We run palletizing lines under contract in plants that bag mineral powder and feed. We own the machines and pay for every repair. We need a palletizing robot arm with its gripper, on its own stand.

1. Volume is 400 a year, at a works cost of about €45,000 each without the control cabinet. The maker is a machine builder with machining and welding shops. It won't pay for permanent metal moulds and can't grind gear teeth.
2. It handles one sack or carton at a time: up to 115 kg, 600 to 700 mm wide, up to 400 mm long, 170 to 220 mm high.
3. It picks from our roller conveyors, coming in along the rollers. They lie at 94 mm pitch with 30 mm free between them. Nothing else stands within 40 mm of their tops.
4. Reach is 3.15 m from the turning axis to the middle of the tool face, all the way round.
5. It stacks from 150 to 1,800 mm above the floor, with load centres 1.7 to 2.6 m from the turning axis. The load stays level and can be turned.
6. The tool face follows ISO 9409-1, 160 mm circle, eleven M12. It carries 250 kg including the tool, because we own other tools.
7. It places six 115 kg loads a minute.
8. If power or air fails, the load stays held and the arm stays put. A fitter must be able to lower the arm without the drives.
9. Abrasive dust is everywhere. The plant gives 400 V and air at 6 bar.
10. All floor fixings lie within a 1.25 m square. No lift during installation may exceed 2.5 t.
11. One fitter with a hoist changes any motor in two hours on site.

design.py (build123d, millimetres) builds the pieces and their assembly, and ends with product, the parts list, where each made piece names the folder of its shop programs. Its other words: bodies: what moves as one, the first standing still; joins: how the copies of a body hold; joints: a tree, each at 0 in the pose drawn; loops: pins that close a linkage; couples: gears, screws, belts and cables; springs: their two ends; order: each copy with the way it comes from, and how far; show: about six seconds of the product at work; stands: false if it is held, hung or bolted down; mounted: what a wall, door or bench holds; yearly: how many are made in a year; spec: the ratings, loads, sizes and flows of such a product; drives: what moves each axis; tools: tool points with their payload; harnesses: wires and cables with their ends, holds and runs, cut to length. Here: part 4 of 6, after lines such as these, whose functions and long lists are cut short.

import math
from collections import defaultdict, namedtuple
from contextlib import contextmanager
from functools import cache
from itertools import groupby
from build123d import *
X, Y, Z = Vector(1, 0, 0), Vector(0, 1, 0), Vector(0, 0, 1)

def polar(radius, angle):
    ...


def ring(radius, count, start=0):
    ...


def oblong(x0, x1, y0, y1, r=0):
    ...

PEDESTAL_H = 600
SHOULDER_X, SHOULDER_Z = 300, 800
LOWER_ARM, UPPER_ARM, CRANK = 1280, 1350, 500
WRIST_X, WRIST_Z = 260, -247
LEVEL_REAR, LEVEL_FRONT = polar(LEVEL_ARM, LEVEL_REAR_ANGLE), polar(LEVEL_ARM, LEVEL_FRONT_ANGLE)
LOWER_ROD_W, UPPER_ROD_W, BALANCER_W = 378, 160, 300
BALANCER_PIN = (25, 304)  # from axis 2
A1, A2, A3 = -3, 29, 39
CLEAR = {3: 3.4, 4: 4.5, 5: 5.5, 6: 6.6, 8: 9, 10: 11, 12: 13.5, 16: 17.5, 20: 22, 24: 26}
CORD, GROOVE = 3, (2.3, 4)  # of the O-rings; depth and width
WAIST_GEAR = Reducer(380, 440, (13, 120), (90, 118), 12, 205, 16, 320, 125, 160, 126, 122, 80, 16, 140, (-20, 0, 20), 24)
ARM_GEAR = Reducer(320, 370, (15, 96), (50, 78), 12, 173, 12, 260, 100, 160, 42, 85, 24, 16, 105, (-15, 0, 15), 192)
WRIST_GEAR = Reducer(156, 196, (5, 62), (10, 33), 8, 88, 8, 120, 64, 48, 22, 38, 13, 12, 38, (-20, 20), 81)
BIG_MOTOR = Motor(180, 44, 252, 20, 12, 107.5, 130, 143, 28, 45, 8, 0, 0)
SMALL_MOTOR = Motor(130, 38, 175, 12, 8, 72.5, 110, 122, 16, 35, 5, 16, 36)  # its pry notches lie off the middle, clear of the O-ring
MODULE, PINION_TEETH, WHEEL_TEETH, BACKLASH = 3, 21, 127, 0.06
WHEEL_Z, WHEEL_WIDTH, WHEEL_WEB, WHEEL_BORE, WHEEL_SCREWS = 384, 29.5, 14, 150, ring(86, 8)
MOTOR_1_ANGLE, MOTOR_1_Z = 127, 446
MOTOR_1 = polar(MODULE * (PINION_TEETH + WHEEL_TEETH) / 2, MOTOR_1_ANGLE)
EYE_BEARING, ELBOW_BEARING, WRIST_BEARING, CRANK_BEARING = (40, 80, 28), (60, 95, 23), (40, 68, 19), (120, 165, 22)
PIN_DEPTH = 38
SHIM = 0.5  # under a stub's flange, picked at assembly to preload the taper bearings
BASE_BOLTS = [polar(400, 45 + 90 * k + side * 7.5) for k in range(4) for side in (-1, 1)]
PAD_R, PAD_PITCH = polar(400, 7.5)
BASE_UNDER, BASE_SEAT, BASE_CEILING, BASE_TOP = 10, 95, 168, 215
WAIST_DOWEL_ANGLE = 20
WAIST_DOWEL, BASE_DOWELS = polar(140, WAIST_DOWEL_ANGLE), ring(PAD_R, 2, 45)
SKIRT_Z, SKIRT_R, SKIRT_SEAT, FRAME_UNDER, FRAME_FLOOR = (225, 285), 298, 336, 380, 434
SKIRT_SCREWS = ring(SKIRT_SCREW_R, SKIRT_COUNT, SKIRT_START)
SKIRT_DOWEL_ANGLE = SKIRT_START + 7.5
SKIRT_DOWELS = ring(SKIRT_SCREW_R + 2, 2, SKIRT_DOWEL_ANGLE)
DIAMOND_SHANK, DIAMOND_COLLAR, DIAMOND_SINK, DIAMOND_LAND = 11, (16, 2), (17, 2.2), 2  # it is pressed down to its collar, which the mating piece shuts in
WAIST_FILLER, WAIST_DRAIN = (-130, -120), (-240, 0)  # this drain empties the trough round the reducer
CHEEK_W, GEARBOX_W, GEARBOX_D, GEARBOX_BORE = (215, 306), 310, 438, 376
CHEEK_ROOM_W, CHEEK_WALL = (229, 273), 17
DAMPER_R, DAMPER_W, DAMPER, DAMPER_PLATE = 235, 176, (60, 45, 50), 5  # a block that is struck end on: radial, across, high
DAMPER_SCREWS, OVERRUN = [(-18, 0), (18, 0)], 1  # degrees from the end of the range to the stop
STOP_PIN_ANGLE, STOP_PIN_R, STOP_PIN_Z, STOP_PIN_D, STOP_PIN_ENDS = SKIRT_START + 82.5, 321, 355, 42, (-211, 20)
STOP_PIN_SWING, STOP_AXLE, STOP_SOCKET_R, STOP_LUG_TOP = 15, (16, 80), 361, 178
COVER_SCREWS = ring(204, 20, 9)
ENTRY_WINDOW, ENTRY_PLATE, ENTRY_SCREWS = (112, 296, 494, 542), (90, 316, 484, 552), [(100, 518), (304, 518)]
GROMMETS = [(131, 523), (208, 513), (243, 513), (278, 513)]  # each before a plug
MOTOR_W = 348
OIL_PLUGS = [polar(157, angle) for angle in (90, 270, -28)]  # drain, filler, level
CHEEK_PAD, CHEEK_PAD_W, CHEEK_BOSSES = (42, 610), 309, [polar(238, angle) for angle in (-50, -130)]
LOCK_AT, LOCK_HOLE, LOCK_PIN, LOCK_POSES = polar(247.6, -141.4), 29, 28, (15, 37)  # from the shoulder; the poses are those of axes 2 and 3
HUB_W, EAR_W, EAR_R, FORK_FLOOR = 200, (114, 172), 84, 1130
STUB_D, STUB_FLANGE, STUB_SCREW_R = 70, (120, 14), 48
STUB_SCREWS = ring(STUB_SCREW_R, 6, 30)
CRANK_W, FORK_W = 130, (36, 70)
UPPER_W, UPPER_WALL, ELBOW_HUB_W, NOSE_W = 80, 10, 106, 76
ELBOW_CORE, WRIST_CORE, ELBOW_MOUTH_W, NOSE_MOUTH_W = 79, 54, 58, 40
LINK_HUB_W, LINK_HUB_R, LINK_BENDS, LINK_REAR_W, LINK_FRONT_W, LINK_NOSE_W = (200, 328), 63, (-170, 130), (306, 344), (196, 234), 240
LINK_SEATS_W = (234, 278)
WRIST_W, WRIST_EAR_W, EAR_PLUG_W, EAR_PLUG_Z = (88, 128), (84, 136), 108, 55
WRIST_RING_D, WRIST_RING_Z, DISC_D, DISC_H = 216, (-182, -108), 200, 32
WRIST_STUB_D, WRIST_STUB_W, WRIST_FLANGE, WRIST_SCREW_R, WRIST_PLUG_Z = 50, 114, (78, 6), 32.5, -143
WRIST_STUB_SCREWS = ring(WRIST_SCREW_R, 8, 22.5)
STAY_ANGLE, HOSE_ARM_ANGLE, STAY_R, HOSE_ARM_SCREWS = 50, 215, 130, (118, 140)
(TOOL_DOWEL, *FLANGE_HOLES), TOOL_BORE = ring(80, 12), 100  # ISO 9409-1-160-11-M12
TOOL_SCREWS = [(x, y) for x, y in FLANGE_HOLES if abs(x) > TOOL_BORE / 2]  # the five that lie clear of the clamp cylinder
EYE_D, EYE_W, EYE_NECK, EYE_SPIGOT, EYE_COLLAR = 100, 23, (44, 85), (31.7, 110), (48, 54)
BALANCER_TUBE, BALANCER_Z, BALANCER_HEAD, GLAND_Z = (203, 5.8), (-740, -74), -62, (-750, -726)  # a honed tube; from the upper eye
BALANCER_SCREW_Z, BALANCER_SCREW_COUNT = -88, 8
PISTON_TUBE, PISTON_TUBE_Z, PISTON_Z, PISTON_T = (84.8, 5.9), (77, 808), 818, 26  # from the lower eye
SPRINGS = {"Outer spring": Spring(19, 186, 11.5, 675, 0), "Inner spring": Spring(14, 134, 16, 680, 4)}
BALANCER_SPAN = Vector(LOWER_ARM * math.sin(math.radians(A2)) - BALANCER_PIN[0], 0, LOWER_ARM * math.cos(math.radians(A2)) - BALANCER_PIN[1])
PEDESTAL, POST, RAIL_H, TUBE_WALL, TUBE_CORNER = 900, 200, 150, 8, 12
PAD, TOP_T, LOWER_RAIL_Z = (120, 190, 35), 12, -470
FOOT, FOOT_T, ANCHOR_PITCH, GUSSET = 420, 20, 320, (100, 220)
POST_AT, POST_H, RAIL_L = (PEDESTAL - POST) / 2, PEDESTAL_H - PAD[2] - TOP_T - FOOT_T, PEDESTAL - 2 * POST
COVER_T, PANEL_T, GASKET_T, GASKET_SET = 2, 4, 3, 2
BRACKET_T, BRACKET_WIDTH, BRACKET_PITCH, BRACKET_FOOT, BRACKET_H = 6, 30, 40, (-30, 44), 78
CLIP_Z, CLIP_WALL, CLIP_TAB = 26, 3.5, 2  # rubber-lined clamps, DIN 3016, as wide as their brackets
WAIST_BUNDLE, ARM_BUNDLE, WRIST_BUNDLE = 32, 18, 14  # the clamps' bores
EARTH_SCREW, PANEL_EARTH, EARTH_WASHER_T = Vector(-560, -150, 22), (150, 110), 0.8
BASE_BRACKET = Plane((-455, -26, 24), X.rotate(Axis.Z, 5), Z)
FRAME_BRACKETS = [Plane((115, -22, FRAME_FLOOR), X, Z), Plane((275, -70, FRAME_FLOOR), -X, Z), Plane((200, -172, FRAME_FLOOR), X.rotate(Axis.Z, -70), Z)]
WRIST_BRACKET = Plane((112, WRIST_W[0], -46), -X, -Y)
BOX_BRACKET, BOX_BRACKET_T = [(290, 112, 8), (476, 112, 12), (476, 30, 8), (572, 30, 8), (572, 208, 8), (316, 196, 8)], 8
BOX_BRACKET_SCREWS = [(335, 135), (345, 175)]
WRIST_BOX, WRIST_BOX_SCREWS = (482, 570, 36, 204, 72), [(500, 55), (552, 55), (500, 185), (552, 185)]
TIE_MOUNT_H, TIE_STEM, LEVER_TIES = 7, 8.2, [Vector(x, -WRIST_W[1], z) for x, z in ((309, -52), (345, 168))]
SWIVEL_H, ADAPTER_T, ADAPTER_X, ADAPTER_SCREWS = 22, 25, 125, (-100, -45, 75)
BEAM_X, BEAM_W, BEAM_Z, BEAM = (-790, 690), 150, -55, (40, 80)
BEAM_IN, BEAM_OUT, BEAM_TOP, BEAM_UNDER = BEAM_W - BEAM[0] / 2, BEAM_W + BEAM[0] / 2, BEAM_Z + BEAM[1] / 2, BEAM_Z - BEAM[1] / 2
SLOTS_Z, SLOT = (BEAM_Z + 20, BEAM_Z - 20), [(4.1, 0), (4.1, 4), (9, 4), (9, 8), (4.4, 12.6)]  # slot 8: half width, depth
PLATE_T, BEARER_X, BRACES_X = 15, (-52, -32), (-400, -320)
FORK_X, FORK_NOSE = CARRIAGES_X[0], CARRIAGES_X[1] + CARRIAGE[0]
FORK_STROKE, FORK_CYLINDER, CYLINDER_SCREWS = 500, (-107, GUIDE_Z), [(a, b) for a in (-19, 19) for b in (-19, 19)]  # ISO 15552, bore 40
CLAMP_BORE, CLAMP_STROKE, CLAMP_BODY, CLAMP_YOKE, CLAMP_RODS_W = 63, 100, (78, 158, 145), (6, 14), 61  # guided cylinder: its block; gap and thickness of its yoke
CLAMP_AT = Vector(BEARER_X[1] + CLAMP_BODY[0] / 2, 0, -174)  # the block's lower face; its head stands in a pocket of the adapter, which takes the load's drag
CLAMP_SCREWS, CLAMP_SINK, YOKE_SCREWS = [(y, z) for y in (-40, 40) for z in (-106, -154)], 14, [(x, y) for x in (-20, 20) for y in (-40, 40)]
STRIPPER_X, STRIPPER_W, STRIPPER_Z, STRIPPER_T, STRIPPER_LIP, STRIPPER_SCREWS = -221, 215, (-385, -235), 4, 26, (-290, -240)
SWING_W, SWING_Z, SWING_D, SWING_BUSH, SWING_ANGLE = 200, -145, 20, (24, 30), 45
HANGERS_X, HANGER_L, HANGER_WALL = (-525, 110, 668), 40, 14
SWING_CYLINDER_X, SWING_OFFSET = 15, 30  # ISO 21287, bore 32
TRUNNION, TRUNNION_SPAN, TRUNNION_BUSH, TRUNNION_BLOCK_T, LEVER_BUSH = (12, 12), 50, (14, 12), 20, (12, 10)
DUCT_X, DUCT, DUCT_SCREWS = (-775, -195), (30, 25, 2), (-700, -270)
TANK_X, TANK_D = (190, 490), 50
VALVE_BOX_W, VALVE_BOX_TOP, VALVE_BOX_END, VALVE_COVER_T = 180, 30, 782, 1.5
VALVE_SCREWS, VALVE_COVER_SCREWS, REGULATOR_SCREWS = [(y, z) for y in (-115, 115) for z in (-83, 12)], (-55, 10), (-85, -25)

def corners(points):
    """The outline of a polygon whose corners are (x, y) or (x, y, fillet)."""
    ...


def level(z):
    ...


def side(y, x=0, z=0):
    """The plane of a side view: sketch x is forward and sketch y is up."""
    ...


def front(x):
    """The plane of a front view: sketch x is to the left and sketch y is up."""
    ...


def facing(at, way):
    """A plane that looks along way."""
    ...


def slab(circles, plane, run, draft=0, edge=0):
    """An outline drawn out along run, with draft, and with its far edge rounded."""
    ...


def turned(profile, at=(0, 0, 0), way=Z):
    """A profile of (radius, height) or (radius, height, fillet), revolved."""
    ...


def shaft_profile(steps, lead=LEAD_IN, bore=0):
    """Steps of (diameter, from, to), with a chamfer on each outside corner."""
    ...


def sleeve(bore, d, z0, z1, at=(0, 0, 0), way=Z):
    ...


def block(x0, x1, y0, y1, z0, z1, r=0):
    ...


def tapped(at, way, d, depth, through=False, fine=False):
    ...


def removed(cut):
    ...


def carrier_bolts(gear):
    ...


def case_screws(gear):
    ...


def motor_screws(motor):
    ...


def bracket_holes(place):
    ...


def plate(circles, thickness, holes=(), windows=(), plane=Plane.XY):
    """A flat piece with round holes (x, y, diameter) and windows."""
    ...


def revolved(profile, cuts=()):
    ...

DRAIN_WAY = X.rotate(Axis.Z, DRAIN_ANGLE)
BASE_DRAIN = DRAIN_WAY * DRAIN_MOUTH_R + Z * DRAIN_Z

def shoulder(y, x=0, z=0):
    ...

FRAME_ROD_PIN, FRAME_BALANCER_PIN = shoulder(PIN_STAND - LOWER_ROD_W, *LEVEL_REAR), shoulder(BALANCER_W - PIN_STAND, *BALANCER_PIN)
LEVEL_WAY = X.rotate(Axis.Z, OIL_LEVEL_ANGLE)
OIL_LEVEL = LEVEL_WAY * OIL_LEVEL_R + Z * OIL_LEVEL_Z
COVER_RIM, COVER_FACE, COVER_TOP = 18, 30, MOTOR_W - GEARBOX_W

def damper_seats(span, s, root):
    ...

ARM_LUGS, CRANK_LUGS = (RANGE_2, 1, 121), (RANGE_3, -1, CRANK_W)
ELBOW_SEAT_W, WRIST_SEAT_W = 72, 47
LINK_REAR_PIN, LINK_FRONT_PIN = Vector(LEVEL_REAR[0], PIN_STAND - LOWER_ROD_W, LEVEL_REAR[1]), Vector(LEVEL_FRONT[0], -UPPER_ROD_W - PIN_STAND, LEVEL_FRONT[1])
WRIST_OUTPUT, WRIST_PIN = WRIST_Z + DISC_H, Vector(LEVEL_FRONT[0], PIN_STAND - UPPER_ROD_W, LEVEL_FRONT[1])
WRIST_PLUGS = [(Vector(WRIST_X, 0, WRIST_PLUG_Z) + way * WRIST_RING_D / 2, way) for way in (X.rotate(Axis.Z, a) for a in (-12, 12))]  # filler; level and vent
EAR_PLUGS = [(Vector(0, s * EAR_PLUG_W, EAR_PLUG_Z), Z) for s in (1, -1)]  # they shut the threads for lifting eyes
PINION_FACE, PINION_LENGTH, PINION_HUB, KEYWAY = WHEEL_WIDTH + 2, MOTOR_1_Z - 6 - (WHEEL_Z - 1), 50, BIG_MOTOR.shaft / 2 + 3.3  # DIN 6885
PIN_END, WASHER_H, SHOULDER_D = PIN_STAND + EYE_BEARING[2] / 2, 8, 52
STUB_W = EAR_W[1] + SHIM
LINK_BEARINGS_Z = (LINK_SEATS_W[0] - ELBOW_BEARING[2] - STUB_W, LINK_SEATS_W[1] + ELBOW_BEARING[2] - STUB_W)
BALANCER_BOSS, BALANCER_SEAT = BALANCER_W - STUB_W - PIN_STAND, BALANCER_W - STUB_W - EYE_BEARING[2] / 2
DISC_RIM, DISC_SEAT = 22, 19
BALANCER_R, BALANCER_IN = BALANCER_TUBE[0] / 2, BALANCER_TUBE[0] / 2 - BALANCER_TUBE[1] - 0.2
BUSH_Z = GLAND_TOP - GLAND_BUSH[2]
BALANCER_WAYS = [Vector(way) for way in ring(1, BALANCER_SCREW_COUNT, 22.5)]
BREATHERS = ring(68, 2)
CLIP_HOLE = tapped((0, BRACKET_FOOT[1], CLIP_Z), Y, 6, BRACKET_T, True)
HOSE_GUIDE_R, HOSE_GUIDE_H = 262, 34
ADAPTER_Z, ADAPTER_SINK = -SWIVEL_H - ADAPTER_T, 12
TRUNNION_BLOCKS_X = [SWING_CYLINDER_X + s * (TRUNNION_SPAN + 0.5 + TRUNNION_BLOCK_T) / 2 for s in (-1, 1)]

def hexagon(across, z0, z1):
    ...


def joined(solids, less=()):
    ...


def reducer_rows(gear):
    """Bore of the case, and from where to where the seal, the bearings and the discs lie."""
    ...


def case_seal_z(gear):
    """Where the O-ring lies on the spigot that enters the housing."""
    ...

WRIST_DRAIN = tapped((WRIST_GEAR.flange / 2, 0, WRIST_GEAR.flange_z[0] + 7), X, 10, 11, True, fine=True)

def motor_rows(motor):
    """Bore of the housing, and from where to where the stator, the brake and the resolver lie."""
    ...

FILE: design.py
def make_button_boot():
    return revolved([(0, -4), (6.5, -4, 2), (6.5, 0), (5.4, 0), (5.4, COVER_T), (6.2, COVER_T), (5, COVER_T + 1.5), (4, COVER_T + 1.5), (4, -3), (2, -3), (2, COVER_T), (0, COVER_T)])


WRIST_BOX_HOLES = [tapped((x, BOX_BRACKET_T - WRIST_W[0], z), -Y, 6, 12) for x, z in WRIST_BOX_SCREWS]
BOX_MID = BOX_BRACKET_T - WRIST_W[0] + WRIST_BOX[4] / 2
BOX_PORTS = {"air in": (Vector(WRIST_BOX[0] - 10, BOX_MID + 18, 52), -X), "signals in": (Vector(WRIST_BOX[0] - 10, BOX_MID + 18, 84), -X),
             "air out": (Vector(WRIST_BOX[1] + 10, BOX_MID + 18, 50), X), "signals out": (Vector(WRIST_BOX[0] + 36, -WRIST_W[0] - 8, 160), -Y)}


def make_wrist_box():
    x0, x1, z0, z1, depth = WRIST_BOX
    y = BOX_BRACKET_T - WRIST_W[0]
    return joined([slab(oblong(x0, x1, z0, z1, 6), side(y), Y * depth, edge=4), *[sleeve(0, 15, -18, 0, at, way) for at, way in BOX_PORTS.values()]],
                  map(removed, WRIST_BOX_HOLES))


def make_hose_guide():
    return joined([turned([(12, -9), (27, -9, 2), (27, 9, 2), (12, 9), (6.7, 4), (6.7, -4)], Z * HOSE_GUIDE_H, Y), block(-12, 12, -9, 9, 0, 14)], [sleeve(0, 6, 0, 14)])


def make_tie_mount():
    return joined([block(-10, 10, -8, 8, 0, TIE_MOUNT_H, 2), turned(shaft_profile([(TIE_STEM, -6, 1)], 0.5))], [block(-4, 4, -8, 8, 1, TIE_MOUNT_H - 2)])


SWIVEL_IN = [Vector(*polar(150, STAY_ANGLE + a), 36) for a in (-14, 14)]
SWIVEL_OUT = [Vector(126, y, -SWIVEL_H / 2) for y in (-22, 22)]


def make_swivel_rotor():
    profile = [(0, -SWIVEL_H - 6), (49.97, -SWIVEL_H - 6), (49.97, -SWIVEL_H), (118, -SWIVEL_H), (118, 0), (107, 0), (107, 10), (110, 10), (110, 16), (107, 16), (107, 26), (100.5, 26), (100.5, 0),
               (49.97, 0), (49.97, 6), (0, 6)]
    return joined([turned(profile), *[sleeve(0, 15, -16, 0, at, X) for at in SWIVEL_OUT]],
                  [sleeve(0, 12, -SWIVEL_H, 0, (*TOOL_DOWEL, 0)), *[sleeve(0, CLEAR[12], -SWIVEL_H, 0, (x, y, 0)) for x, y in TOOL_SCREWS]])


def make_swivel_stator():
    stay, top = (*polar(STAY_R, STAY_ANGLE), 0), WRIST_RING_Z[0] - WRIST_Z
    lug = [(*polar(122, STAY_ANGLE - 18), 8), *[(at.X, at.Y, 11) for at in SWIVEL_IN], (*polar(122, STAY_ANGLE + 18), 8)]
    return joined([sleeve(200, 240, 0.5, 26), slab(lug, level(4), Z * 22), sleeve(0, 22, 26, top, stay), *[sleeve(0, 15, -11, 0, at) for at in SWIVEL_IN]],
                  [sleeve(0, 214.1, 0, 30), sleeve(0, 220.1, 9.95, 16.05), sleeve(0, CLEAR[8], 0, top, stay), sleeve(0, 15, 0, top - 45, stay)])


def make_slot_nut():
    """z = 0 is the beam's face."""
    return joined([slab(corners([(-8.5, -4), (8.5, -4), (8.5, -8), (5, -11.5), (-5, -11.5), (-8.5, -8)]), front(-11), X * 22)], [sleeve(0, 8, -12, 0)])


CYLINDER_HOLES, FORK_REACH = [tapped((x, y, 0), Z, 6, 16) for x, y in CYLINDER_SCREWS], BEARER_X[1] - FORK_NOSE - FORK_STROKE


def cylinder_ports(stroke):
    return [Vector(-39, 0, -z) for z in (30, 105 + stroke)]


def make_cylinder(stroke):
    """Its face is z = 0, and its rod leaves toward +z. The elbows point to its rear."""
    length = 105 + stroke
    caps = [block(-27, 27, -27, 27, z, z + 30, 5) for z in (-30, -length)]
    elbows = [part for at in cylinder_ports(stroke) for part in (sleeve(0, 13, 0, 22, at), sleeve(0, 12, 0, 14, at + Z * 15, X))]
    return joined([*caps, block(-25, 25, -25, 25, 30 - length, -30, 9), sleeve(0, 35, 0, 20), *elbows],
                  [sleeve(0, 40, -65 - stroke, -40), sleeve(0, 16.1, -40, 20), *map(removed, CYLINDER_HOLES)])


def make_cylinder_rod(stroke, shoulder):
    """Drawn in, with its shoulder so far before the cylinder's face."""
    return revolved(shaft_profile([(39.9, -65 - stroke, -40 - stroke), (16, -40 - stroke, shoulder), (12, shoulder, shoulder + 24)], 0.4))


YOKE_Z = -sum(CLAMP_YOKE)
YOKE_HOLES = [tapped((x, y, YOKE_Z), -Z, 8, CLAMP_YOKE[1], True) for x, y in YOKE_SCREWS]
CLAMP_PORTS, CLAMP_SOCKET = [Vector(CLAMP_BODY[0] / 2 + 12, 0, z) for z in (30, 95)], Vector(CLAMP_BODY[0] / 2 + 8, 50, 95)


def make_clamp_cylinder():
    """Its block stands on z = 0, and its three rods leave toward -z."""
    a, b, h = CLAMP_BODY[0] / 2, CLAMP_BODY[1] / 2, CLAMP_BODY[2]
    return joined([block(-a, a, -b, b, 0, h, 6), *[sleeve(0, 12, -14, 0, at, X) for at in CLAMP_PORTS], sleeve(0, 8, -10, 0, CLAMP_SOCKET, X)],
                  [sleeve(0, CLAMP_BORE, 20, h - 10), sleeve(0, 20.1, 0, 20), *[sleeve(0, 25.1, 0, h, Y * s * CLAMP_RODS_W) for s in (1, -1)],
                   *[sleeve(0, d, x, a, (0, y, z - CLAMP_AT.Z), X) for y, z in CLAMP_SCREWS for d, x in ((CLEAR[8], -a), (14, a - CLAMP_SINK))]])


def make_clamp_cylinder_rod():
    a, b, h, top = CLAMP_BODY[0] / 2 - 2, CLAMP_BODY[1] / 2 - 2, CLAMP_BODY[2], -CLAMP_YOKE[0]
    return joined([block(-a, a, -b, b, YOKE_Z, top, 4), sleeve(0, 20, top, h - 12), sleeve(0, CLAMP_BORE - 0.1, 20 + CLAMP_STROKE, h - 10), *[sleeve(0, 25, top, h - 1, Y * s * CLAMP_RODS_W) for s in (1, -1)]],
                  map(removed, YOKE_HOLES))


# A swing cylinder rocks on two trunnions at z = 0, so its rod takes no side load.
COMPACT_Z = (-8, 36 + 2 * SWING_OFFSET)
COMPACT_PORTS = [Vector(37, 0, z) for z in (35, COMPACT_Z[1] - 10)]
CLEVIS_Z = SWING_Z + SWING_OFFSET - BEAM_Z


def make_swing_cylinder():
    (z0, z1), a = COMPACT_Z, TRUNNION_SPAN / 2
    trunnions = shaft_profile([(TRUNNION[0], -a - TRUNNION[1], -a), (15, -a, a), (TRUNNION[0], a, a + TRUNNION[1])], 0.4)
    throttles = [part for at in COMPACT_PORTS for part in (sleeve(0, 12, -14, 0, at, X), turned(shaft_profile([(5, 0, 10), (9, 10, 16)], 0.5), at - X * 7))]
    seams = [plate(oblong(-a, a, -a, a), 0.8, windows=[oblong(-23, 23, -23, 23, 5.5)], plane=level(z)) for z in (z0 + 20, z1 - 20)]
    slots = [block(x - 2.5, x + 2.5, y - 3, y + 3, z0 + 22, z1 - 22) for x in (-5, 5) for y in (-23, 23)]  # for sensors
    return joined([block(-23.5, 23.5, -23.5, 23.5, z0, z1, 6), turned(trunnions, way=X), *throttles],
                  [sleeve(0, 32, z0 + 18, z1 - 12), sleeve(0, 12.1, z0, z0 + 18), *seams, *slots, *[Pos(x, y) * hexagon(6, z1 - 4, z1) for x, y in ring(23, 4, 45)]])


def make_swing_cylinder_rod():
    top = COMPACT_Z[1]
    return joined([sleeve(0, 31.9, top - 26, top - 12), sleeve(0, 12, CLEVIS_Z + 38, top - 26), block(-10, 10, -10, 10, CLEVIS_Z - 12, CLEVIS_Z + 42, 2)],
                  [block(-5.3, 5.3, -11, 11, CLEVIS_Z - 12, CLEVIS_Z + 35), sleeve(0, 10, -11, 11, (0, 0, CLEVIS_Z), X)])


TANK_FEET, TANK_PORT = (TANK_X[0] - 18, TANK_X[1] + 18), Vector(TANK_X[1] - 30, -BEAM_OUT - 29, SLOTS_Z[1] + 42)


def make_air_tank():
    r, (x0, x1) = TANK_D / 2, TANK_X
    return joined([turned([(0, x0), (r, x0, 14), (r, x1, 14), (0, x1)], (0, TANK_PORT.Y, SLOTS_Z[1]), X), slab([(x, SLOTS_Z[1], 13) for x in TANK_FEET], side(-BEAM_OUT), Y * -5), sleeve(0, 14, -20, 0, TANK_PORT)],
                  [sleeve(0, CLEAR[8], 0, 6, (x, -BEAM_OUT, SLOTS_Z[1]), -Y) for x in TANK_FEET])


VALVE_PORTS = {name: Vector(BEAM_X[1] - 2, y, z) for name, y, z in (
    ("swing right 0", -92, -20), ("swing right 1", -70, -20), ("tank", -48, -20), ("air", -26, -20), ("bus", 26, -20), ("swing left 1", 70, -20), ("swing left 0", 92, -20),
    ("fork 1", -92, -56), ("fork 0", -66, -56), ("open switch", -42, -56), ("clamp switch", 18, -56), ("clamp 1", 42, -56), ("clamp 0", 66, -56), ("shut switch", 92, -56))}


def make_valve_terminal():
    x = BEAM_X[1] + PLATE_T
    valves = [block(x + 24, x + 66, y - 11, y + 11, -80, 8, 2) for y in (-84, -60, -36, -12)]
    return joined([block(x, x + 6, -124, 124, -91, 20), block(x + 6, x + 24, -105, 105, -84, 12), *valves, block(x + 24, x + 60, 10, 100, -80, 8, 4), *[sleeve(0, 14, 0, 18, at, X) for at in VALVE_PORTS.values()]],
                  [sleeve(0, CLEAR[6], 0, 6, (x, y, z), X) for y, z in VALVE_SCREWS])


REGULATOR_AT = Vector(BEAM_X[1] + PLATE_T / 2, sum(REGULATOR_SCREWS) / 2, VALVE_BOX_TOP + VALVE_COVER_T)
REGULATOR_PORTS = [Vector(-18, y, 22) for y in (-11, 11)]


def make_regulator():
    feet = [(0, y - REGULATOR_AT.Y) for y in REGULATOR_SCREWS]
    return joined([slab([(x, y, 8) for x, y in feet], level(0), Z * 6), block(-7, 42, -22, 22, 0, 38, 4), turned(shaft_profile([(28, 36, 56)], 2), (18, 0, 0)), sleeve(0, 30, 40, 54, (0, 0, 20), X),
                   *[sleeve(0, 14, 0, 12, at, X) for at in REGULATOR_PORTS]], [sleeve(0, CLEAR[6], 0, 6, (x, y, 0)) for x, y in feet])


BASE_AT = Pos(0, 0, PEDESTAL_H) * Rot(0, 0, -90)
FRAME_AT = BASE_AT * Rot(0, 0, A1)
SHOULDER_AT = FRAME_AT * Pos(SHOULDER_X, 0, SHOULDER_Z)
LOWER_AT, CRANK_AT = SHOULDER_AT * Rot(0, A2, 0), SHOULDER_AT * Rot(0, A3, 0)
LINK_AT = LOWER_AT * Pos(0, 0, LOWER_ARM) * Rot(0, -A2, 0)
UPPER_AT = LINK_AT * Rot(0, A3, 0)
WRIST_AT = UPPER_AT * Pos(UPPER_ARM, 0, 0) * Rot(0, -A3, 0)
TOOL_AT = WRIST_AT * Pos(WRIST_X, 0, WRIST_Z)
DRIVE_ROD_AT = CRANK_AT * Pos(-CRANK, 0, 0) * Rot(0, A2 - A3, 0)
LOWER_ROD_AT = SHOULDER_AT * Pos(LEVEL_REAR[0], -LOWER_ROD_W, LEVEL_REAR[1]) * Rot(0, A2, 0)
UPPER_ROD_AT = LINK_AT * Pos(LEVEL_FRONT[0], -UPPER_ROD_W, LEVEL_FRONT[1]) * Rot(0, A3 + 90, 0)
PISTON_AT = SHOULDER_AT * Pos(BALANCER_PIN[0], BALANCER_W, BALANCER_PIN[1]) * Rot(0, BALANCER_SPAN.get_angle(Z), 0)
BALANCER_AT = PISTON_AT * Pos(0, 0, BALANCER_SPAN.length)

# ================================================================ copies, joins and steps
PIECES, PLACES, WHERE, BODIES, JOINS, ORDER = {}, defaultdict(list), {}, defaultdict(list), [], []
BENCH, IN_GROOVE = [ORDER], Pos(0, 0, -GROOVE[0] / 2)


def point(frame, *at):
    return [round(v, 3) + 0.0 for v in (frame * Pos(*(at or (0, 0, 0)))).position]


def direction(frame, way):
    return [round(v, 6) + 0.0 for v in (frame * Pos(way)).position - frame.position]


def spot(frame, at, way=Z, turn=0):
    return frame * Location(facing(at, way)) * Rot(0, 0, turn)


def fit(name, body, *places):
    """Places copies of a piece on a body, and gives their names."""
    copies = [f"{name}-{len(PLACES[name]) + k + 1}" for k in range(len(places))]
    PLACES[name] += places
    BODIES[body] += copies
    WHERE.update(zip(copies, places))
    return copies


def step(copies, travel, way=Z, **words):
    """Brings copies in as one, from the side way of the first."""
    BENCH[-1].append({"put": list(copies), **({"from": direction(WHERE[copies[0]], way), "travel": travel} if travel else {}), **words})


def join(how, other, *copies):
    JOINS.extend([copy, other, how] for copy in copies)


def put(name, body, places, travel=0, way=Z, **joins):
    """Places copies and brings them in; joins are given as press=copy or weld=copy. Gives the first copy."""
    copies = fit(name, body, *(places if isinstance(places, list) else [places]))
    for _, alike in groupby(copies, lambda copy: direction(WHERE[copy], way)):
        step(list(alike), travel, way)
    for how, other in joins.items():
        join(how, other, *copies)
    return copies[0]


@contextmanager
def aside(name, frame, way=Z, travel=0, path=()):
    """A group that is built on the bench and then brought in."""
    BENCH.append([])
    yield
    steps = BENCH.pop()
    way_in = {"path": [direction(frame, move) for move in path]} if path else {"from": direction(frame, way), "travel": travel}
    BENCH[-1] += [{"group": name, "steps": steps}, {"put": [f"@{name}"], **way_in}]


# Cap screws are of class 12.9, the others of 10.9; all are set with threadlocker.
SCREWS = {"Cap screw": ("ISO4762", "zinc steel"), "Button screw": ("ISO7380", "zinc steel"), "Sunk screw": ("ISO10642", "zinc steel"), "Set screw": ("ISO4026", "zinc steel")}


def screws(d, length, body, frame, spots, way, kind="Cap screw", depth=2):
    name = f"{kind} M{d}x{length}"
    PIECES[name] = {"bought": f"{SCREWS[kind][0]} M{d}x{length}", "finish": SCREWS[kind][1]}
    put(name, body, [spot(frame, at, way) for at in spots], length + depth)


def at_height(spots, z):
    return [(x, y, z) for x, y in spots]


def bearing(name, place, shaft_body, body, housing, travel=60, way=Z):
    """Presses a bearing into its housing, and gives its inner ring."""
    rings = fit(f"{name} outer ring", body, place) + fit(f"{name} inner ring", shaft_body, place)
    step(rings, travel, way)
    join("press", housing, rings[0])
    return rings[1]


def diamond_pin(name, body, mouth, housing):
    put(name, body, mouth * Pos(0, 0, -DIAMOND_SINK[1] - DIAMOND_SHANK), 30, press=housing)


def end_washer(body, place, length=25):
    put("End washer", body, place, 20)
    screws(10, length, body, place, [(0, 0, WASHER_H)], Z, "Sunk screw")


def pivot_pin(body, frame, at, way, back, housing, length):
    """Pressed in, and screwed from the face at y = back; a washer bridges a thin floor."""
    copy, rear = put("Pivot pin", body, spot(frame, at, way), 50, press=housing), (at.X, back, at.Z)
    if abs(back - at.Y) < PIN_DEPTH + 15:
        end_washer(body, spot(frame, rear, -way), length)
    else:
        screws(10, length, body, frame, [rear], -way)
    put("Eye thrust washer", body, WHERE[copy], 50)
    return copy


def stub(name, shim, body, place):
    """A flanged shaft goes in with its shim on it."""
    with aside(f"{name.lower()} {len(PLACES[name]) + 1}", place, Z, 120):
        put(name, body, place)
        put(shim, body, place * Pos(0, 0, -SHIM), 110, -Z)


def reducer(name, gear, case, carrier, input_gear, travel, way=Z):
    """Each of case, carrier and input_gear is (body, place)."""
    _, seal, near, discs, far = reducer_rows(gear)
    body, at = carrier
    step([*fit(f"{name} reducer case", *case), *fit(f"{name} reducer seal", case[0], case[1] * Pos(0, 0, seal[1] - 1) * Rot(180, 0, 0)), *fit(f"{name} reducer carrier", *carrier),
          *fit(f"{name} reducer bearing", body, at * Pos(0, 0, near[0]), at * Pos(0, 0, far[0])), *fit(f"{name} reducer disc", body, at * Pos(0, 0, discs[0]), at * Pos(0, 0, sum(discs) / 2)),
          *fit(f"{name} reducer crank", body, *[at * Pos(x, y) for x, y in ring(gear.crank_r, 3)]), *fit(f"{name} input gear", *input_gear),
          *fit(f"{name} reducer O-ring", case[0], case[1] * Pos(0, 0, case_seal_z(gear)))], travel, way)


def motor(name, size, body, place, rotor_body, rotor_place, travel):
    step([*fit(f"{name} housing", body, place), *fit(f"{name} stator", body, place), *fit(f"{name} brake", body, place), *fit(f"{name} resolver", body, place),
          *fit(f"{name} bearing", body, place * Pos(0, 0, 4), place * Pos(0, 0, motor_rows(size)[2][1])), *fit(f"{name} rotor", rotor_body, rotor_place)], travel)


def cable_clamp(body, bracket, bundle):
    place = spot(bracket, CLIP_HOLE.at - Y * BRACKET_T, -Y)
    copy = put(f"Cable clamp {bundle}", body, place, 20)
    screws(6, 12, body, place, [Z * CLIP_TAB], Z, depth=bundle + 2 * CLIP_WALL)
    return copy


def floor_bracket(body, frame, plane, length, bundle):
    """Gives its clamp."""
    place = frame * Location(plane)
    put("Floor bracket", body, place, 60)
    screws(6, length, body, place, [at + Z * BRACKET_T for at in bracket_holes(Plane.XY)], Z)
    return cable_clamp(body, place, bundle)


def arm_bracket(body, frame, plane, grip, length, bundle, path, kind="Button screw"):
    """It is clamped to the harness outside, goes in with it, and is screwed from outside. grip: the wall that its screws pass; path: its way out, in the link's frame. Gives its clamp."""
    place = frame * Location(plane)
    with aside(f"arm bracket {len(PLACES['Arm bracket']) + 1}", frame, path=path):
        put("Arm bracket", body, place)
        copy = cable_clamp(body, place, bundle)
    screws(6, length, body, place, [at - Z * grip for at in bracket_holes(Plane.XY)], -Z, kind)
    return copy


def earth_screw(place):
    """On an earth wire's ring, without threadlocker."""
    put("Earth washer", "stand", place * Pos(0, 0, 1), 20)
    screws(6, 12, "stand", place, [Z * (1 + EARTH_WASHER_T)], Z)


def eye_bearing(eye, body, pin_body, pin):
    join("press", pin, bearing("Eye bearing", spot(WHERE[eye], Y * EYE_BEARING[2] / 2, -Y), pin_body, body, eye))


def close_eye(eye, body, pin_body):
    end_washer(pin_body, spot(WHERE[eye], -Y * EYE_BEARING[2] / 2, -Y))
    put("Eye cap", body, spot(WHERE[eye], -Y * EYE_W, -Y), 30, press=eye)


def levelling_rod(body, frame, length, turn):
    """A tube with an eye welded into each end; the first eye is turned about the tube."""
    rod_tube = put(f"{body.capitalize()} tube", body, frame)
    return [put("Rod eye", body, place, 40, -Z, weld=rod_tube) for place in (frame * Rot(0, 0, turn), frame * Pos(0, 0, length) * Rot(0, 180, 0))]


# ---------------------------------------------------------------- pedestal, welded upside down
TOP_Z, FOOT_Z, QUARTERS = -PAD[2] - TOP_T, FOOT_T - PEDESTAL_H, [BASE_AT * Rot(0, 0, 90 * k) for k in range(4)]
put("Top plate", "stand", BASE_AT * Pos(0, 0, TOP_Z))
put("Post", "stand", [quarter * Pos(POST_AT, POST_AT, FOOT_Z) for quarter in QUARTERS], 50, -Z, weld="Top plate-1")
for k, quarter in enumerate(QUARTERS):
    post, last_post = f"Post-{k + 1}", f"Post-{(k - 1) % 4 + 1}"
    rails = [put("Rail", "stand", quarter * Location(side(RAIL_L / 2, POST_AT, z)), 220, X, weld=post) for z in (TOP_Z - RAIL_H / 2, LOWER_RAIL_Z)]
    join("weld", last_post, *rails)
    join("weld", "Top plate-1", rails[0])
    foot = put("Foot", "stand", quarter * Pos(POST_AT, POST_AT, -PEDESTAL_H), 30, -Z, weld=post)
    for turn in (0, 90):
        join("weld", foot, put("Gusset", "stand", WHERE[post] * Rot(0, 0, turn) * Location(side(FOOT_T / 2, POST / 2)), 120, X, weld=post))
put("Pad", "stand", [quarter * Rot(0, 0, 45) * Pos(PAD_R, 0, -PAD[2]) for quarter in QUARTERS], 30, weld="Top plate-1")
put("Base dowel", "stand", [BASE_AT * Pos(x, y, -25) for x, y in BASE_DOWELS], 40)
JOINS += [["Base dowel-1", "Pad-1", "press"], ["Base dowel-2", "Pad-3", "press"]]

# ---------------------------------------------------------------- base and axis 1
with aside("base and frame", BASE_AT, Z, 50):
    waist, wheel = FRAME_AT * Pos(0, 0, BASE_TOP), Rot(0, 0, MOTOR_1_ANGLE + 180 / WHEEL_TEETH)
    put("Waist housing", "frame", FRAME_AT)
    put("Oil plug", "frame", spot(FRAME_AT, (*WAIST_DRAIN, SKIRT_Z[1] + 2), -Z), 30)
    reducer("Waist", WAIST_GEAR, ("frame", waist), ("stand", BASE_AT * Pos(0, 0, BASE_TOP)), ("waist wheel", waist * wheel), 180)
    screws(12, 50, "frame", waist, at_height(case_screws(WAIST_GEAR), WAIST_GEAR.flange_z[1]), Z)
    put("Waist wheel", "waist wheel", FRAME_AT * Pos(0, 0, WHEEL_Z) * wheel, 30)
    screws(8, 25, "waist wheel", WHERE["Waist wheel-1"], at_height(WHEEL_SCREWS, WHEEL_WEB), Z)
    put("Waist O-ring", "frame", FRAME_AT * Pos(0, 0, FRAME_UNDER) * IN_GROOVE, 50)
    put("Frame dowel", "frame", FRAME_AT * Pos(*SKIRT_DOWELS[0], FRAME_UNDER - 15), 30, press="Waist housing-1")
    diamond_pin("Diamond pin", "frame", spot(FRAME_AT, (*SKIRT_DOWELS[1], FRAME_UNDER), turn=SKIRT_DOWEL_ANGLE), "Waist housing-1")
    put("Frame", "frame", FRAME_AT, 60)
    screws(16, 70, "frame", FRAME_AT, at_height(SKIRT_SCREWS, SKIRT_SEAT), -Z)
    put("Stop pin", "stop pin", FRAME_AT * Rot(0, 0, STOP_PIN_ANGLE) * Pos(STOP_PIN_R, 0, STOP_PIN_Z), 110, -Z)
    put("Stop axle", "frame", spot(WHERE["Stop pin-1"], X * (STOP_SOCKET_R - STOP_PIN_R - 1 - STOP_AXLE[1]), X), 90, press="Waist housing-1")
    with aside("base", BASE_AT, -Z, 240):
        put("Base", "stand", BASE_AT)
        put("Inner O-ring", "stand", BASE_AT * Pos(0, 0, BASE_TOP) * IN_GROOVE, 20)
        put("Cable tube", "stand", BASE_AT, 40, press="Base-1")  # with sealant
        put("Waist drain coupling", "stand", spot(BASE_AT, BASE_DRAIN + DRAIN_WAY * 2, DRAIN_WAY), 30)
        diamond_pin("Diamond pin", "stand", spot(BASE_AT, (*WAIST_DOWEL, BASE_TOP), turn=WAIST_DOWEL_ANGLE), "Base-1")
    screws(16, 75, "stand", BASE_AT, at_height(carrier_bolts(WAIST_GEAR), BASE_CEILING), -Z, depth=BASE_CEILING)
for s in (1, -1):
    for name, z, lift in (("Base washer", BASE_SEAT, 50), ("Base bolt", BASE_SEAT + 4, 150)):
        step(fit(name, "stand", *[BASE_AT * Pos(x, y, z) for x, y in BASE_BOLTS if s * y > 0]), 0, path=[direction(BASE_AT, move) for move in (Z * lift, Y * s * 250)])
BASE_CLAMP = floor_bracket("stand", BASE_AT, BASE_BRACKET, 16, WAIST_BUNDLE)
earth_screw(BASE_AT * Pos(EARTH_SCREW))
put("Tube seal", "frame", FRAME_AT * Pos(0, 0, FRAME_FLOOR - 12), 30, press="Frame-1")
put("Cable mouth", "stand", BASE_AT, 30, press="Cable tube-1")
put("Oil plug", "frame", FRAME_AT * Pos(*WAIST_FILLER, FRAME_FLOOR - 2), 30)
put("Level plug", "frame", spot(FRAME_AT, OIL_LEVEL - LEVEL_WAY, LEVEL_WAY), 20)
ROD_PIN = pivot_pin("frame", FRAME_AT, FRAME_ROD_PIN, -Y, -CHEEK_ROOM_W[1], "Frame-1", 55)
PISTON_PIN = pivot_pin("frame", FRAME_AT, FRAME_BALANCER_PIN, Y, CHEEK_W[0], "Frame-1", 35)
FRAME_CLAMPS = [floor_bracket("frame", FRAME_AT, plane, 12, bundle) for plane, bundle in zip(FRAME_BRACKETS, (WAIST_BUNDLE, ARM_BUNDLE, ARM_BUNDLE))]
put("Entry gasket", "frame", FRAME_AT * Location(side(CHEEK_W[0])), 30)
with aside("cable entry", FRAME_AT, -Y, 30):
    entry = WHERE[put("Entry plate", "frame", FRAME_AT * Location(side(CHEEK_W[0] - GASKET_SET)))]
    put("Grommet", "frame", [entry * Pos(*at) for at in GROMMETS], 10, snap="Entry plate-1")
screws(6, 16, "frame", entry, at_height(ENTRY_SCREWS, PANEL_T), Z, "Button screw")
MOTOR_1_AT = FRAME_AT * Pos(*MOTOR_1, MOTOR_1_Z)
put("Motor O-ring", "frame", MOTOR_1_AT * IN_GROOVE, 20)
with aside("motor 1", FRAME_AT, Z, 90):
    rotor = MOTOR_1_AT * Rot(0, 0, MOTOR_1_ANGLE + 180)
    motor("Motor", BIG_MOTOR, "frame", MOTOR_1_AT * Rot(0, 0, -90), "rotor 1", rotor, 0)
    put("Waist pinion", "rotor 1", rotor * Pos(0, 0, -6 - PINION_LENGTH), 60, -Z)
    end_washer("rotor 1", WHERE["Waist pinion-1"] * Rot(180, 0, 0), 40)
screws(12, 35, "frame", MOTOR_1_AT, at_height(motor_screws(BIG_MOTOR), BIG_MOTOR.flange), Z)

# ---------------------------------------------------------------- axes 2 and 3
SHOULDER_SIDES = ((1, "lower arm", LOWER_AT, "rotor 2", ARM_LUGS), (-1, "crank", CRANK_AT, "rotor 3", CRANK_LUGS))
with aside("lower arm and crank", FRAME_AT, Z, 620):
    put("Lower arm", "lower arm", LOWER_AT)
    place = spot(LOWER_AT, -Y * CRANK_W, -Y)
    step(fit("Crank bearing outer ring", "crank", place) + fit("Crank bearing inner ring", "lower arm", place), 60)
    join("press", "Lower arm-1", "Crank bearing inner ring-1")
    put("Crank", "crank", CRANK_AT, 40, -Y)
    for s, body, frame, _, lugs in SHOULDER_SIDES:
        for name in ("Inner O-ring", "Outer O-ring"):
            put(name, body, spot(frame, Y * s * HUB_W, Y * s) * IN_GROOVE, 20)
        for place in (frame * Location(plane) for plane in damper_seats(*lugs)):
            put("Damper", body, place, 30, X)
            screws(6, 16, body, place, at_height(DAMPER_SCREWS, DAMPER_PLATE), Z, depth=DAMPER[2])
for s, body, frame, rotor, _ in SHOULDER_SIDES:
    case, carrier, cover = spot(SHOULDER_AT, Y * s * HUB_W, Y * s), spot(frame, Y * s * HUB_W, Y * s), spot(SHOULDER_AT, Y * s * GEARBOX_W, Y * s, 90 - 90 * s)
    reducer("Shoulder", ARM_GEAR, ("frame", case), (body, carrier), (rotor, case), 130)
    screws(12, 45, "frame", case, at_height(case_screws(ARM_GEAR), ARM_GEAR.flange_z[1]), Z)
    screws(16, 130, body, carrier, at_height(carrier_bolts(ARM_GEAR), ARM_GEAR.length), Z)
    with aside(f"cover of the {body}", cover, Z, 40):
        put("Gearbox cover", "frame", cover)
        put("Cover O-ring", "frame", cover * Pos(0, 0, GROOVE[0] / 2), 20, -Z)
    screws(12, 40, "frame", cover, at_height(COVER_SCREWS, COVER_RIM), Z)
    put("Drain coupling", "frame", cover * Pos(*OIL_PLUGS[0], COVER_FACE), 30)
    put("Oil plug", "frame", [cover * Pos(*at, COVER_FACE) for at in OIL_PLUGS[1:]], 30)
    put("Motor O-ring", "frame", cover * Pos(0, 0, COVER_TOP) * IN_GROOVE, 20)
    motor("Motor", BIG_MOTOR, "frame", cover * Pos(0, 0, COVER_TOP), rotor, case * Pos(0, 0, MOTOR_W - HUB_W), 60)
    screws(12, 35, "frame", cover, at_height(motor_screws(BIG_MOTOR), COVER_TOP + BIG_MOTOR.flange), Z)

put("Locking pin", "frame", FRAME_AT * Location(Plane(shoulder(1 - LOCK_PIN / 2 - CHEEK_PAD_W, *CHEEK_BOSSES[1]), -Y, X.rotate(Axis.Y, -140))), 60, X)
screws(10, 35, "frame", WHERE["Locking pin-1"], [X * (LOCK_PIN / 2 - 4)], X, depth=6)

# ---------------------------------------------------------------- elbow and drive rod
with aside("upper arm", LOWER_AT, Z, 400):
    put("Upper arm", "upper arm", UPPER_AT)
    put("Edge guard", "upper arm", UPPER_AT, 140, X.rotate(Axis.Y, 11), glue="Upper arm-1")
    for s in (1, -1):
        for name, body, x, cap, floor, seal in (("Elbow", "lower arm", 0, ELBOW_MOUTH_W, ELBOW_SEAT_W, ELBOW_HUB_W - 10), ("Wrist", "wrist", UPPER_ARM, NOSE_MOUTH_W, WRIST_SEAT_W, NOSE_W - 8)):
            put(f"{name} cap", "upper arm", spot(UPPER_AT, (x, s * cap, 0), Y * s), 60, press="Upper arm-1")
            bearing(f"{name} bearing", spot(UPPER_AT, (x, s * floor, 0), Y * s), body, "upper arm", "Upper arm-1")
            put(f"{name} seal", "upper arm", spot(UPPER_AT, (x, s * seal, 0), Y * s), 30, press="Upper arm-1")

for s, name in ((1, "Balancer shaft"), (-1, "Link shaft")):
    place = spot(LOWER_AT, (0, s * STUB_W, LOWER_ARM), Y * s)
    stub(name, "Elbow shim", "lower arm", place)
    screws(10, 35, "lower arm", place, at_height(STUB_SCREWS, STUB_FLANGE[1]), Z)
FORKS = [(body, spot(DRIVE_ROD_AT, Z * z, -Y)) for body, z in (("crank", 0), ("upper arm", LOWER_ARM))]
with aside("drive rod", CRANK_AT, -X, 200):
    put("Drive rod", "drive rod", DRIVE_ROD_AT)
    for body, fork in FORKS:
        bearing("Eye bearing", fork * Pos(0, 0, -EYE_BEARING[2] / 2), body, "drive rod", "Drive rod-1")
        put("Circlip", "drive rod", fork * Pos(0, 0, EYE_BEARING[2] / 2), 30, snap="Drive rod-1")
        put("Rod spacer", body, [fork, fork * Rot(180, 0, 0)], 30)
        put("Rod thrust washer", body, [fork, fork * Rot(180, 0, 0)], 30)
for body, fork in FORKS:
    put("Rod shaft", body, spot(fork, -Z * FORK_W[1], -Z), 150)
    end_washer(body, fork * Pos(0, 0, FORK_W[1]))

# ---------------------------------------------------------------- wrist and axis 4
with aside("wrist", WRIST_AT, X, 200):
    put("Wrist housing", "wrist", WRIST_AT)
    LEVER_PIN = pivot_pin("wrist", WRIST_AT, WRIST_PIN, -Y, -WRIST_W[0], "Wrist housing-1", 30)
    WRIST_CLAMP = arm_bracket("wrist", WRIST_AT, WRIST_BRACKET, 24, 30, WRIST_BUNDLE, [Y * -40, Z * 200], "Cap screw")
    output, MOTOR_4_AT = TOOL_AT * Pos(0, 0, DISC_H), WRIST_AT * Pos(WRIST_X, 0, WRIST_RING_Z[1])
    reducer("Wrist", WRIST_GEAR, ("wrist", output), ("tool", output), ("rotor 4", output), 90, -Z)
    screws(8, 40, "wrist", output, at_height(case_screws(WRIST_GEAR), WRIST_GEAR.flange_z[0]), -Z)
    put("Turning disc", "tool", TOOL_AT, 20, -Z)
    screws(12, 30, "tool", TOOL_AT, at_height(carrier_bolts(WRIST_GEAR), DISC_SEAT), -Z)
    put("Wrist plug", "wrist", [*[spot(WRIST_AT, at - way, way) for at, way in WRIST_PLUGS + EAR_PLUGS], spot(output, WRIST_DRAIN.at - X, X)], 20)
    put("Wrist motor O-ring", "wrist", MOTOR_4_AT * IN_GROOVE, 20)
    motor("Wrist motor", SMALL_MOTOR, "wrist", MOTOR_4_AT, "rotor 4", MOTOR_4_AT, 50)
    screws(8, 25, "wrist", MOTOR_4_AT, at_height(motor_screws(SMALL_MOTOR), SMALL_MOTOR.flange), Z)
for s in (1, -1):
    place = spot(WRIST_AT, Y * s * (WRIST_STUB_W + SHIM), Y * s)
    stub("Wrist shaft", "Wrist shim", "wrist", place)
    screws(6, 25, "wrist", place, at_height(WRIST_STUB_SCREWS, WRIST_FLANGE[1]), Z)
    put("Pivot cap", "wrist", spot(WRIST_AT, Y * s * WRIST_EAR_W[1], Y * s), 30, press="Wrist housing-1")

# ---------------------------------------------------------------- levelling linkage
with aside("upper rod", LINK_AT, -Y, 60):
    rear_eye, front_eye = levelling_rod("upper rod", UPPER_ROD_AT, UPPER_ARM, 180)
    eye_bearing(rear_eye, "upper rod", "elbow link", "Pivot pin-4")
    eye_bearing(front_eye, "upper rod", "wrist", LEVER_PIN)
close_eye(front_eye, "upper rod", "wrist")
with aside("elbow link", LINK_AT, -Y, 140):
    put("Elbow link", "elbow link", LINK_AT)
    pivot_pin("elbow link", LINK_AT, LINK_FRONT_PIN, Y, -LINK_NOSE_W, "Elbow link-1", 40)
    rear_pin = pivot_pin("elbow link", LINK_AT, LINK_REAR_PIN, -Y, -LINK_REAR_W[0], "Elbow link-1", 30)
    for y, way in zip(LINK_SEATS_W, (Y, -Y)):
        join("press", "Link shaft-1", bearing("Elbow bearing", spot(LINK_AT, -Y * y, way), "lower arm", "elbow link", "Elbow link-1"))
    put("Elbow seal", "elbow link", spot(LINK_AT, -Y * (LINK_HUB_W[0] + 10), Y), 30, press="Elbow link-1")
put("Lock nut", "lower arm", WHERE["Link shaft-1"] * Pos(0, 0, LINK_BEARINGS_Z[1]), 40)
put("Link cap", "elbow link", spot(LINK_AT, -Y * LINK_HUB_W[1], Y), 30, -Z, press="Elbow link-1")
close_eye(rear_eye, "upper rod", "elbow link")
with aside("lower rod", LINK_AT, -Y, 60):
    low_eye, high_eye = levelling_rod("lower rod", LOWER_ROD_AT, LOWER_ARM, 0)
    eye_bearing(low_eye, "lower rod", "frame", ROD_PIN)
    eye_bearing(high_eye, "lower rod", "elbow link", rear_pin)
close_eye(low_eye, "lower rod", "frame")
close_eye(high_eye, "lower rod", "elbow link")

# ---------------------------------------------------------------- balancer
put("Eye thrust washer", "lower arm", WHERE["Balancer shaft-1"] * Pos(0, 0, BALANCER_BOSS), 50)
with aside("balancer", FRAME_AT, Y, 60):
    put("Piston tube", "piston", PISTON_AT)
    put("Piston plug", "piston", PISTON_AT, 60, weld="Piston tube-1")
    put("Eye plug", "piston", PISTON_AT, 60, -Z, weld="Piston tube-1")
    low_eye = put("Rod eye", "piston", PISTON_AT * Rot(0, 0, 180), 60, -Z, weld="Eye plug-1")
    with aside("balancer can", BALANCER_AT, Z, 560):
        put("Balancer tube", "balancer", BALANCER_AT)
        put("Balancer gland", "balancer", BALANCER_AT, 30, -Z, weld="Balancer tube-1")
        put("Gland bush", "balancer", BALANCER_AT * Pos(0, 0, BUSH_Z), 690, press="Balancer gland-1")
        put("Rod wiper", "balancer", BALANCER_AT * Pos(0, 0, GLAND_Z[0]), 20, -Z, press="Balancer gland-1")
    put("Guide sleeve", "balancer", BALANCER_AT * Pos(0, 0, GLAND_Z[1]), 670)
    for name, spring in SPRINGS.items():
        put(name, "balancer", BALANCER_AT * Pos(0, 0, GLAND_Z[1] + spring.step), 670)
    put("Piston", "piston", PISTON_AT, 160)
    screws(16, 50, "piston", PISTON_AT, [Z * (PISTON_Z + PISTON_T)], Z)
    with aside("balancer lid", BALANCER_AT, Z, 50):
        put("Balancer lid", "balancer", BALANCER_AT)
        high_eye = put("Rod eye", "balancer", BALANCER_AT * Rot(180, 0, 0), 60, -Z, weld="Balancer lid-1")
    for way in BALANCER_WAYS:
        screws(10, 25, "balancer", BALANCER_AT, [way * BALANCER_R + Z * BALANCER_SCREW_Z], way, "Button screw")
    put("Breather", "balancer", [BALANCER_AT * Pos(x, y, BALANCER_HEAD) for x, y in BREATHERS], 15)
    eye_bearing(low_eye, "piston", "frame", PISTON_PIN)
    eye_bearing(high_eye, "balancer", "lower arm", "Balancer shaft-1")
close_eye(low_eye, "piston", "frame")
close_eye(high_eye, "balancer", "lower arm")

# ---------------------------------------------------------------- dress package
put("Box bracket", "wrist", WRIST_AT * Location(side(BOX_BRACKET_T - WRIST_W[0])), 30, -Z)
screws(8, 20, "wrist", WHERE["Box bracket-1"], at_height(BOX_BRACKET_SCREWS, 0), -Z)
put("Wrist box", "wrist", WRIST_AT, 40, Y)
screws(6, 16, "wrist", WHERE["Box bracket-1"], at_height(WRIST_BOX_SCREWS, BOX_BRACKET_T), Z)
HOSE_ARM_AT = WRIST_AT * Pos(WRIST_X, 0, WRIST_RING_Z[0] - BOX_BRACKET_T) * Rot(0, 0, HOSE_ARM_ANGLE)
put("Hose arm", "wrist", HOSE_ARM_AT, 70, -Z)
screws(8, 20, "wrist", HOSE_ARM_AT, [X * r for r in HOSE_ARM_SCREWS], -Z)
put("Hose guide", "wrist", HOSE_ARM_AT * Pos(HOSE_GUIDE_R, 0, BOX_BRACKET_T), 20)
screws(6, 20, "wrist", HOSE_ARM_AT, [X * HOSE_GUIDE_R], -Z)
LEVER_MOUNTS = [put("Tie mount", "wrist", spot(WRIST_AT, at, -Y), 20, press="Wrist housing-1") for at in LEVER_TIES]
step(fit("Swivel stator", "wrist", TOOL_AT) + fit("Swivel rotor", "tool", TOOL_AT), 80, -Z)
screws(8, 60, "wrist", TOOL_AT, [(*polar(STAY_R, STAY_ANGLE), WRIST_RING_Z[0] - WRIST_Z - 45)], -Z)


# ---------------------------------------------------------------- gripper
def across(x, s=1, thickness=0):
    """The place of a cross plate; on the right side it is turned round. With a thickness, x is its middle."""
    return TOOL_AT * Rot(0, 0, 90 - 90 * s) * Location(front(s * x - thickness / 2))


def slot_screws(s):
    """For each fitting on the beam of one side: the spots on the beam's face, and that face's way."""
    outer = lambda xs, zs: ([Vector(x, s * BEAM_OUT, z) for x in xs for z in zs], Y * s)
    right = {"tank": outer(TANK_FEET, SLOTS_Z[1:]), "duct": ([Vector(x, -BEAM_W, BEAM_TOP) for x in DUCT_SCREWS], Z)} if s < 0 else {}
    return {"hangers": outer(HANGERS_X, SLOTS_Z), "trunnions": outer(TRUNNION_BLOCKS_X, SLOTS_Z), "stripper": outer(STRIPPER_SCREWS, SLOTS_Z),
            "bearer": ([Vector(sum(BEARER_X) / 2, s * BEAM_W, BEAM_UNDER)], -Z), **right}


def screw_to_beam(s, fitting, grip, length, **words):
    spots, way = slot_screws(s)[fitting]
    screws(8, length, "tool", TOOL_AT, [at + way * grip for at in spots], way, **words)


def screw_through_beam(s, spots):
    """A wide washer spreads each head's load over the slot's lips."""
    put("Wide washer", "tool", [spot(TOOL_AT, (x, s * BEAM_OUT, z), Y * s) for x, z in spots], 20)
    screws(8, 60, "tool", TOOL_AT, [(x, s * (BEAM_OUT + 2), z) for x, z in spots], Y * s)


def side_plates(w, thickness):
    """The places of two plates whose inner faces lie w from the middle."""
    return [TOOL_AT * Location(side(s * (w + thickness / 2) + thickness / 2)) for s in (1, -1)]


def proximity_switch(tip, way, near, far):
    """near, far: the faces of the plate, from the tip."""
    place = spot(TOOL_AT, tip, way)
    copy = put("Proximity switch", "tool", place, 60)
    put("Switch nut", "tool", place * Pos(0, 0, far), 40)
    put("Switch nut", "tool", place * Pos(0, 0, near - 4), near + 1, -Z)
    return copy


BEAM_TIES, BEAM_MOUNTS = {1: {"front": 490, "middle": 260}, -1: {"front": 490, "middle": 260, "rear": -130}}, {}
with aside("adapter", TOOL_AT, -Z, 50):  # its pin leaves with it, so the tool face keeps a plain hole
    put("Adapter", "tool", TOOL_AT * Pos(0, 0, ADAPTER_Z))
    diamond_pin("Tool dowel", "tool", spot(TOOL_AT, (*TOOL_DOWEL, ADAPTER_Z + ADAPTER_T)), "Adapter-1")
screws(12, 55, "tool", TOOL_AT, at_height(TOOL_SCREWS, ADAPTER_Z + ADAPTER_SINK), -Z, depth=ADAPTER_SINK + 2)
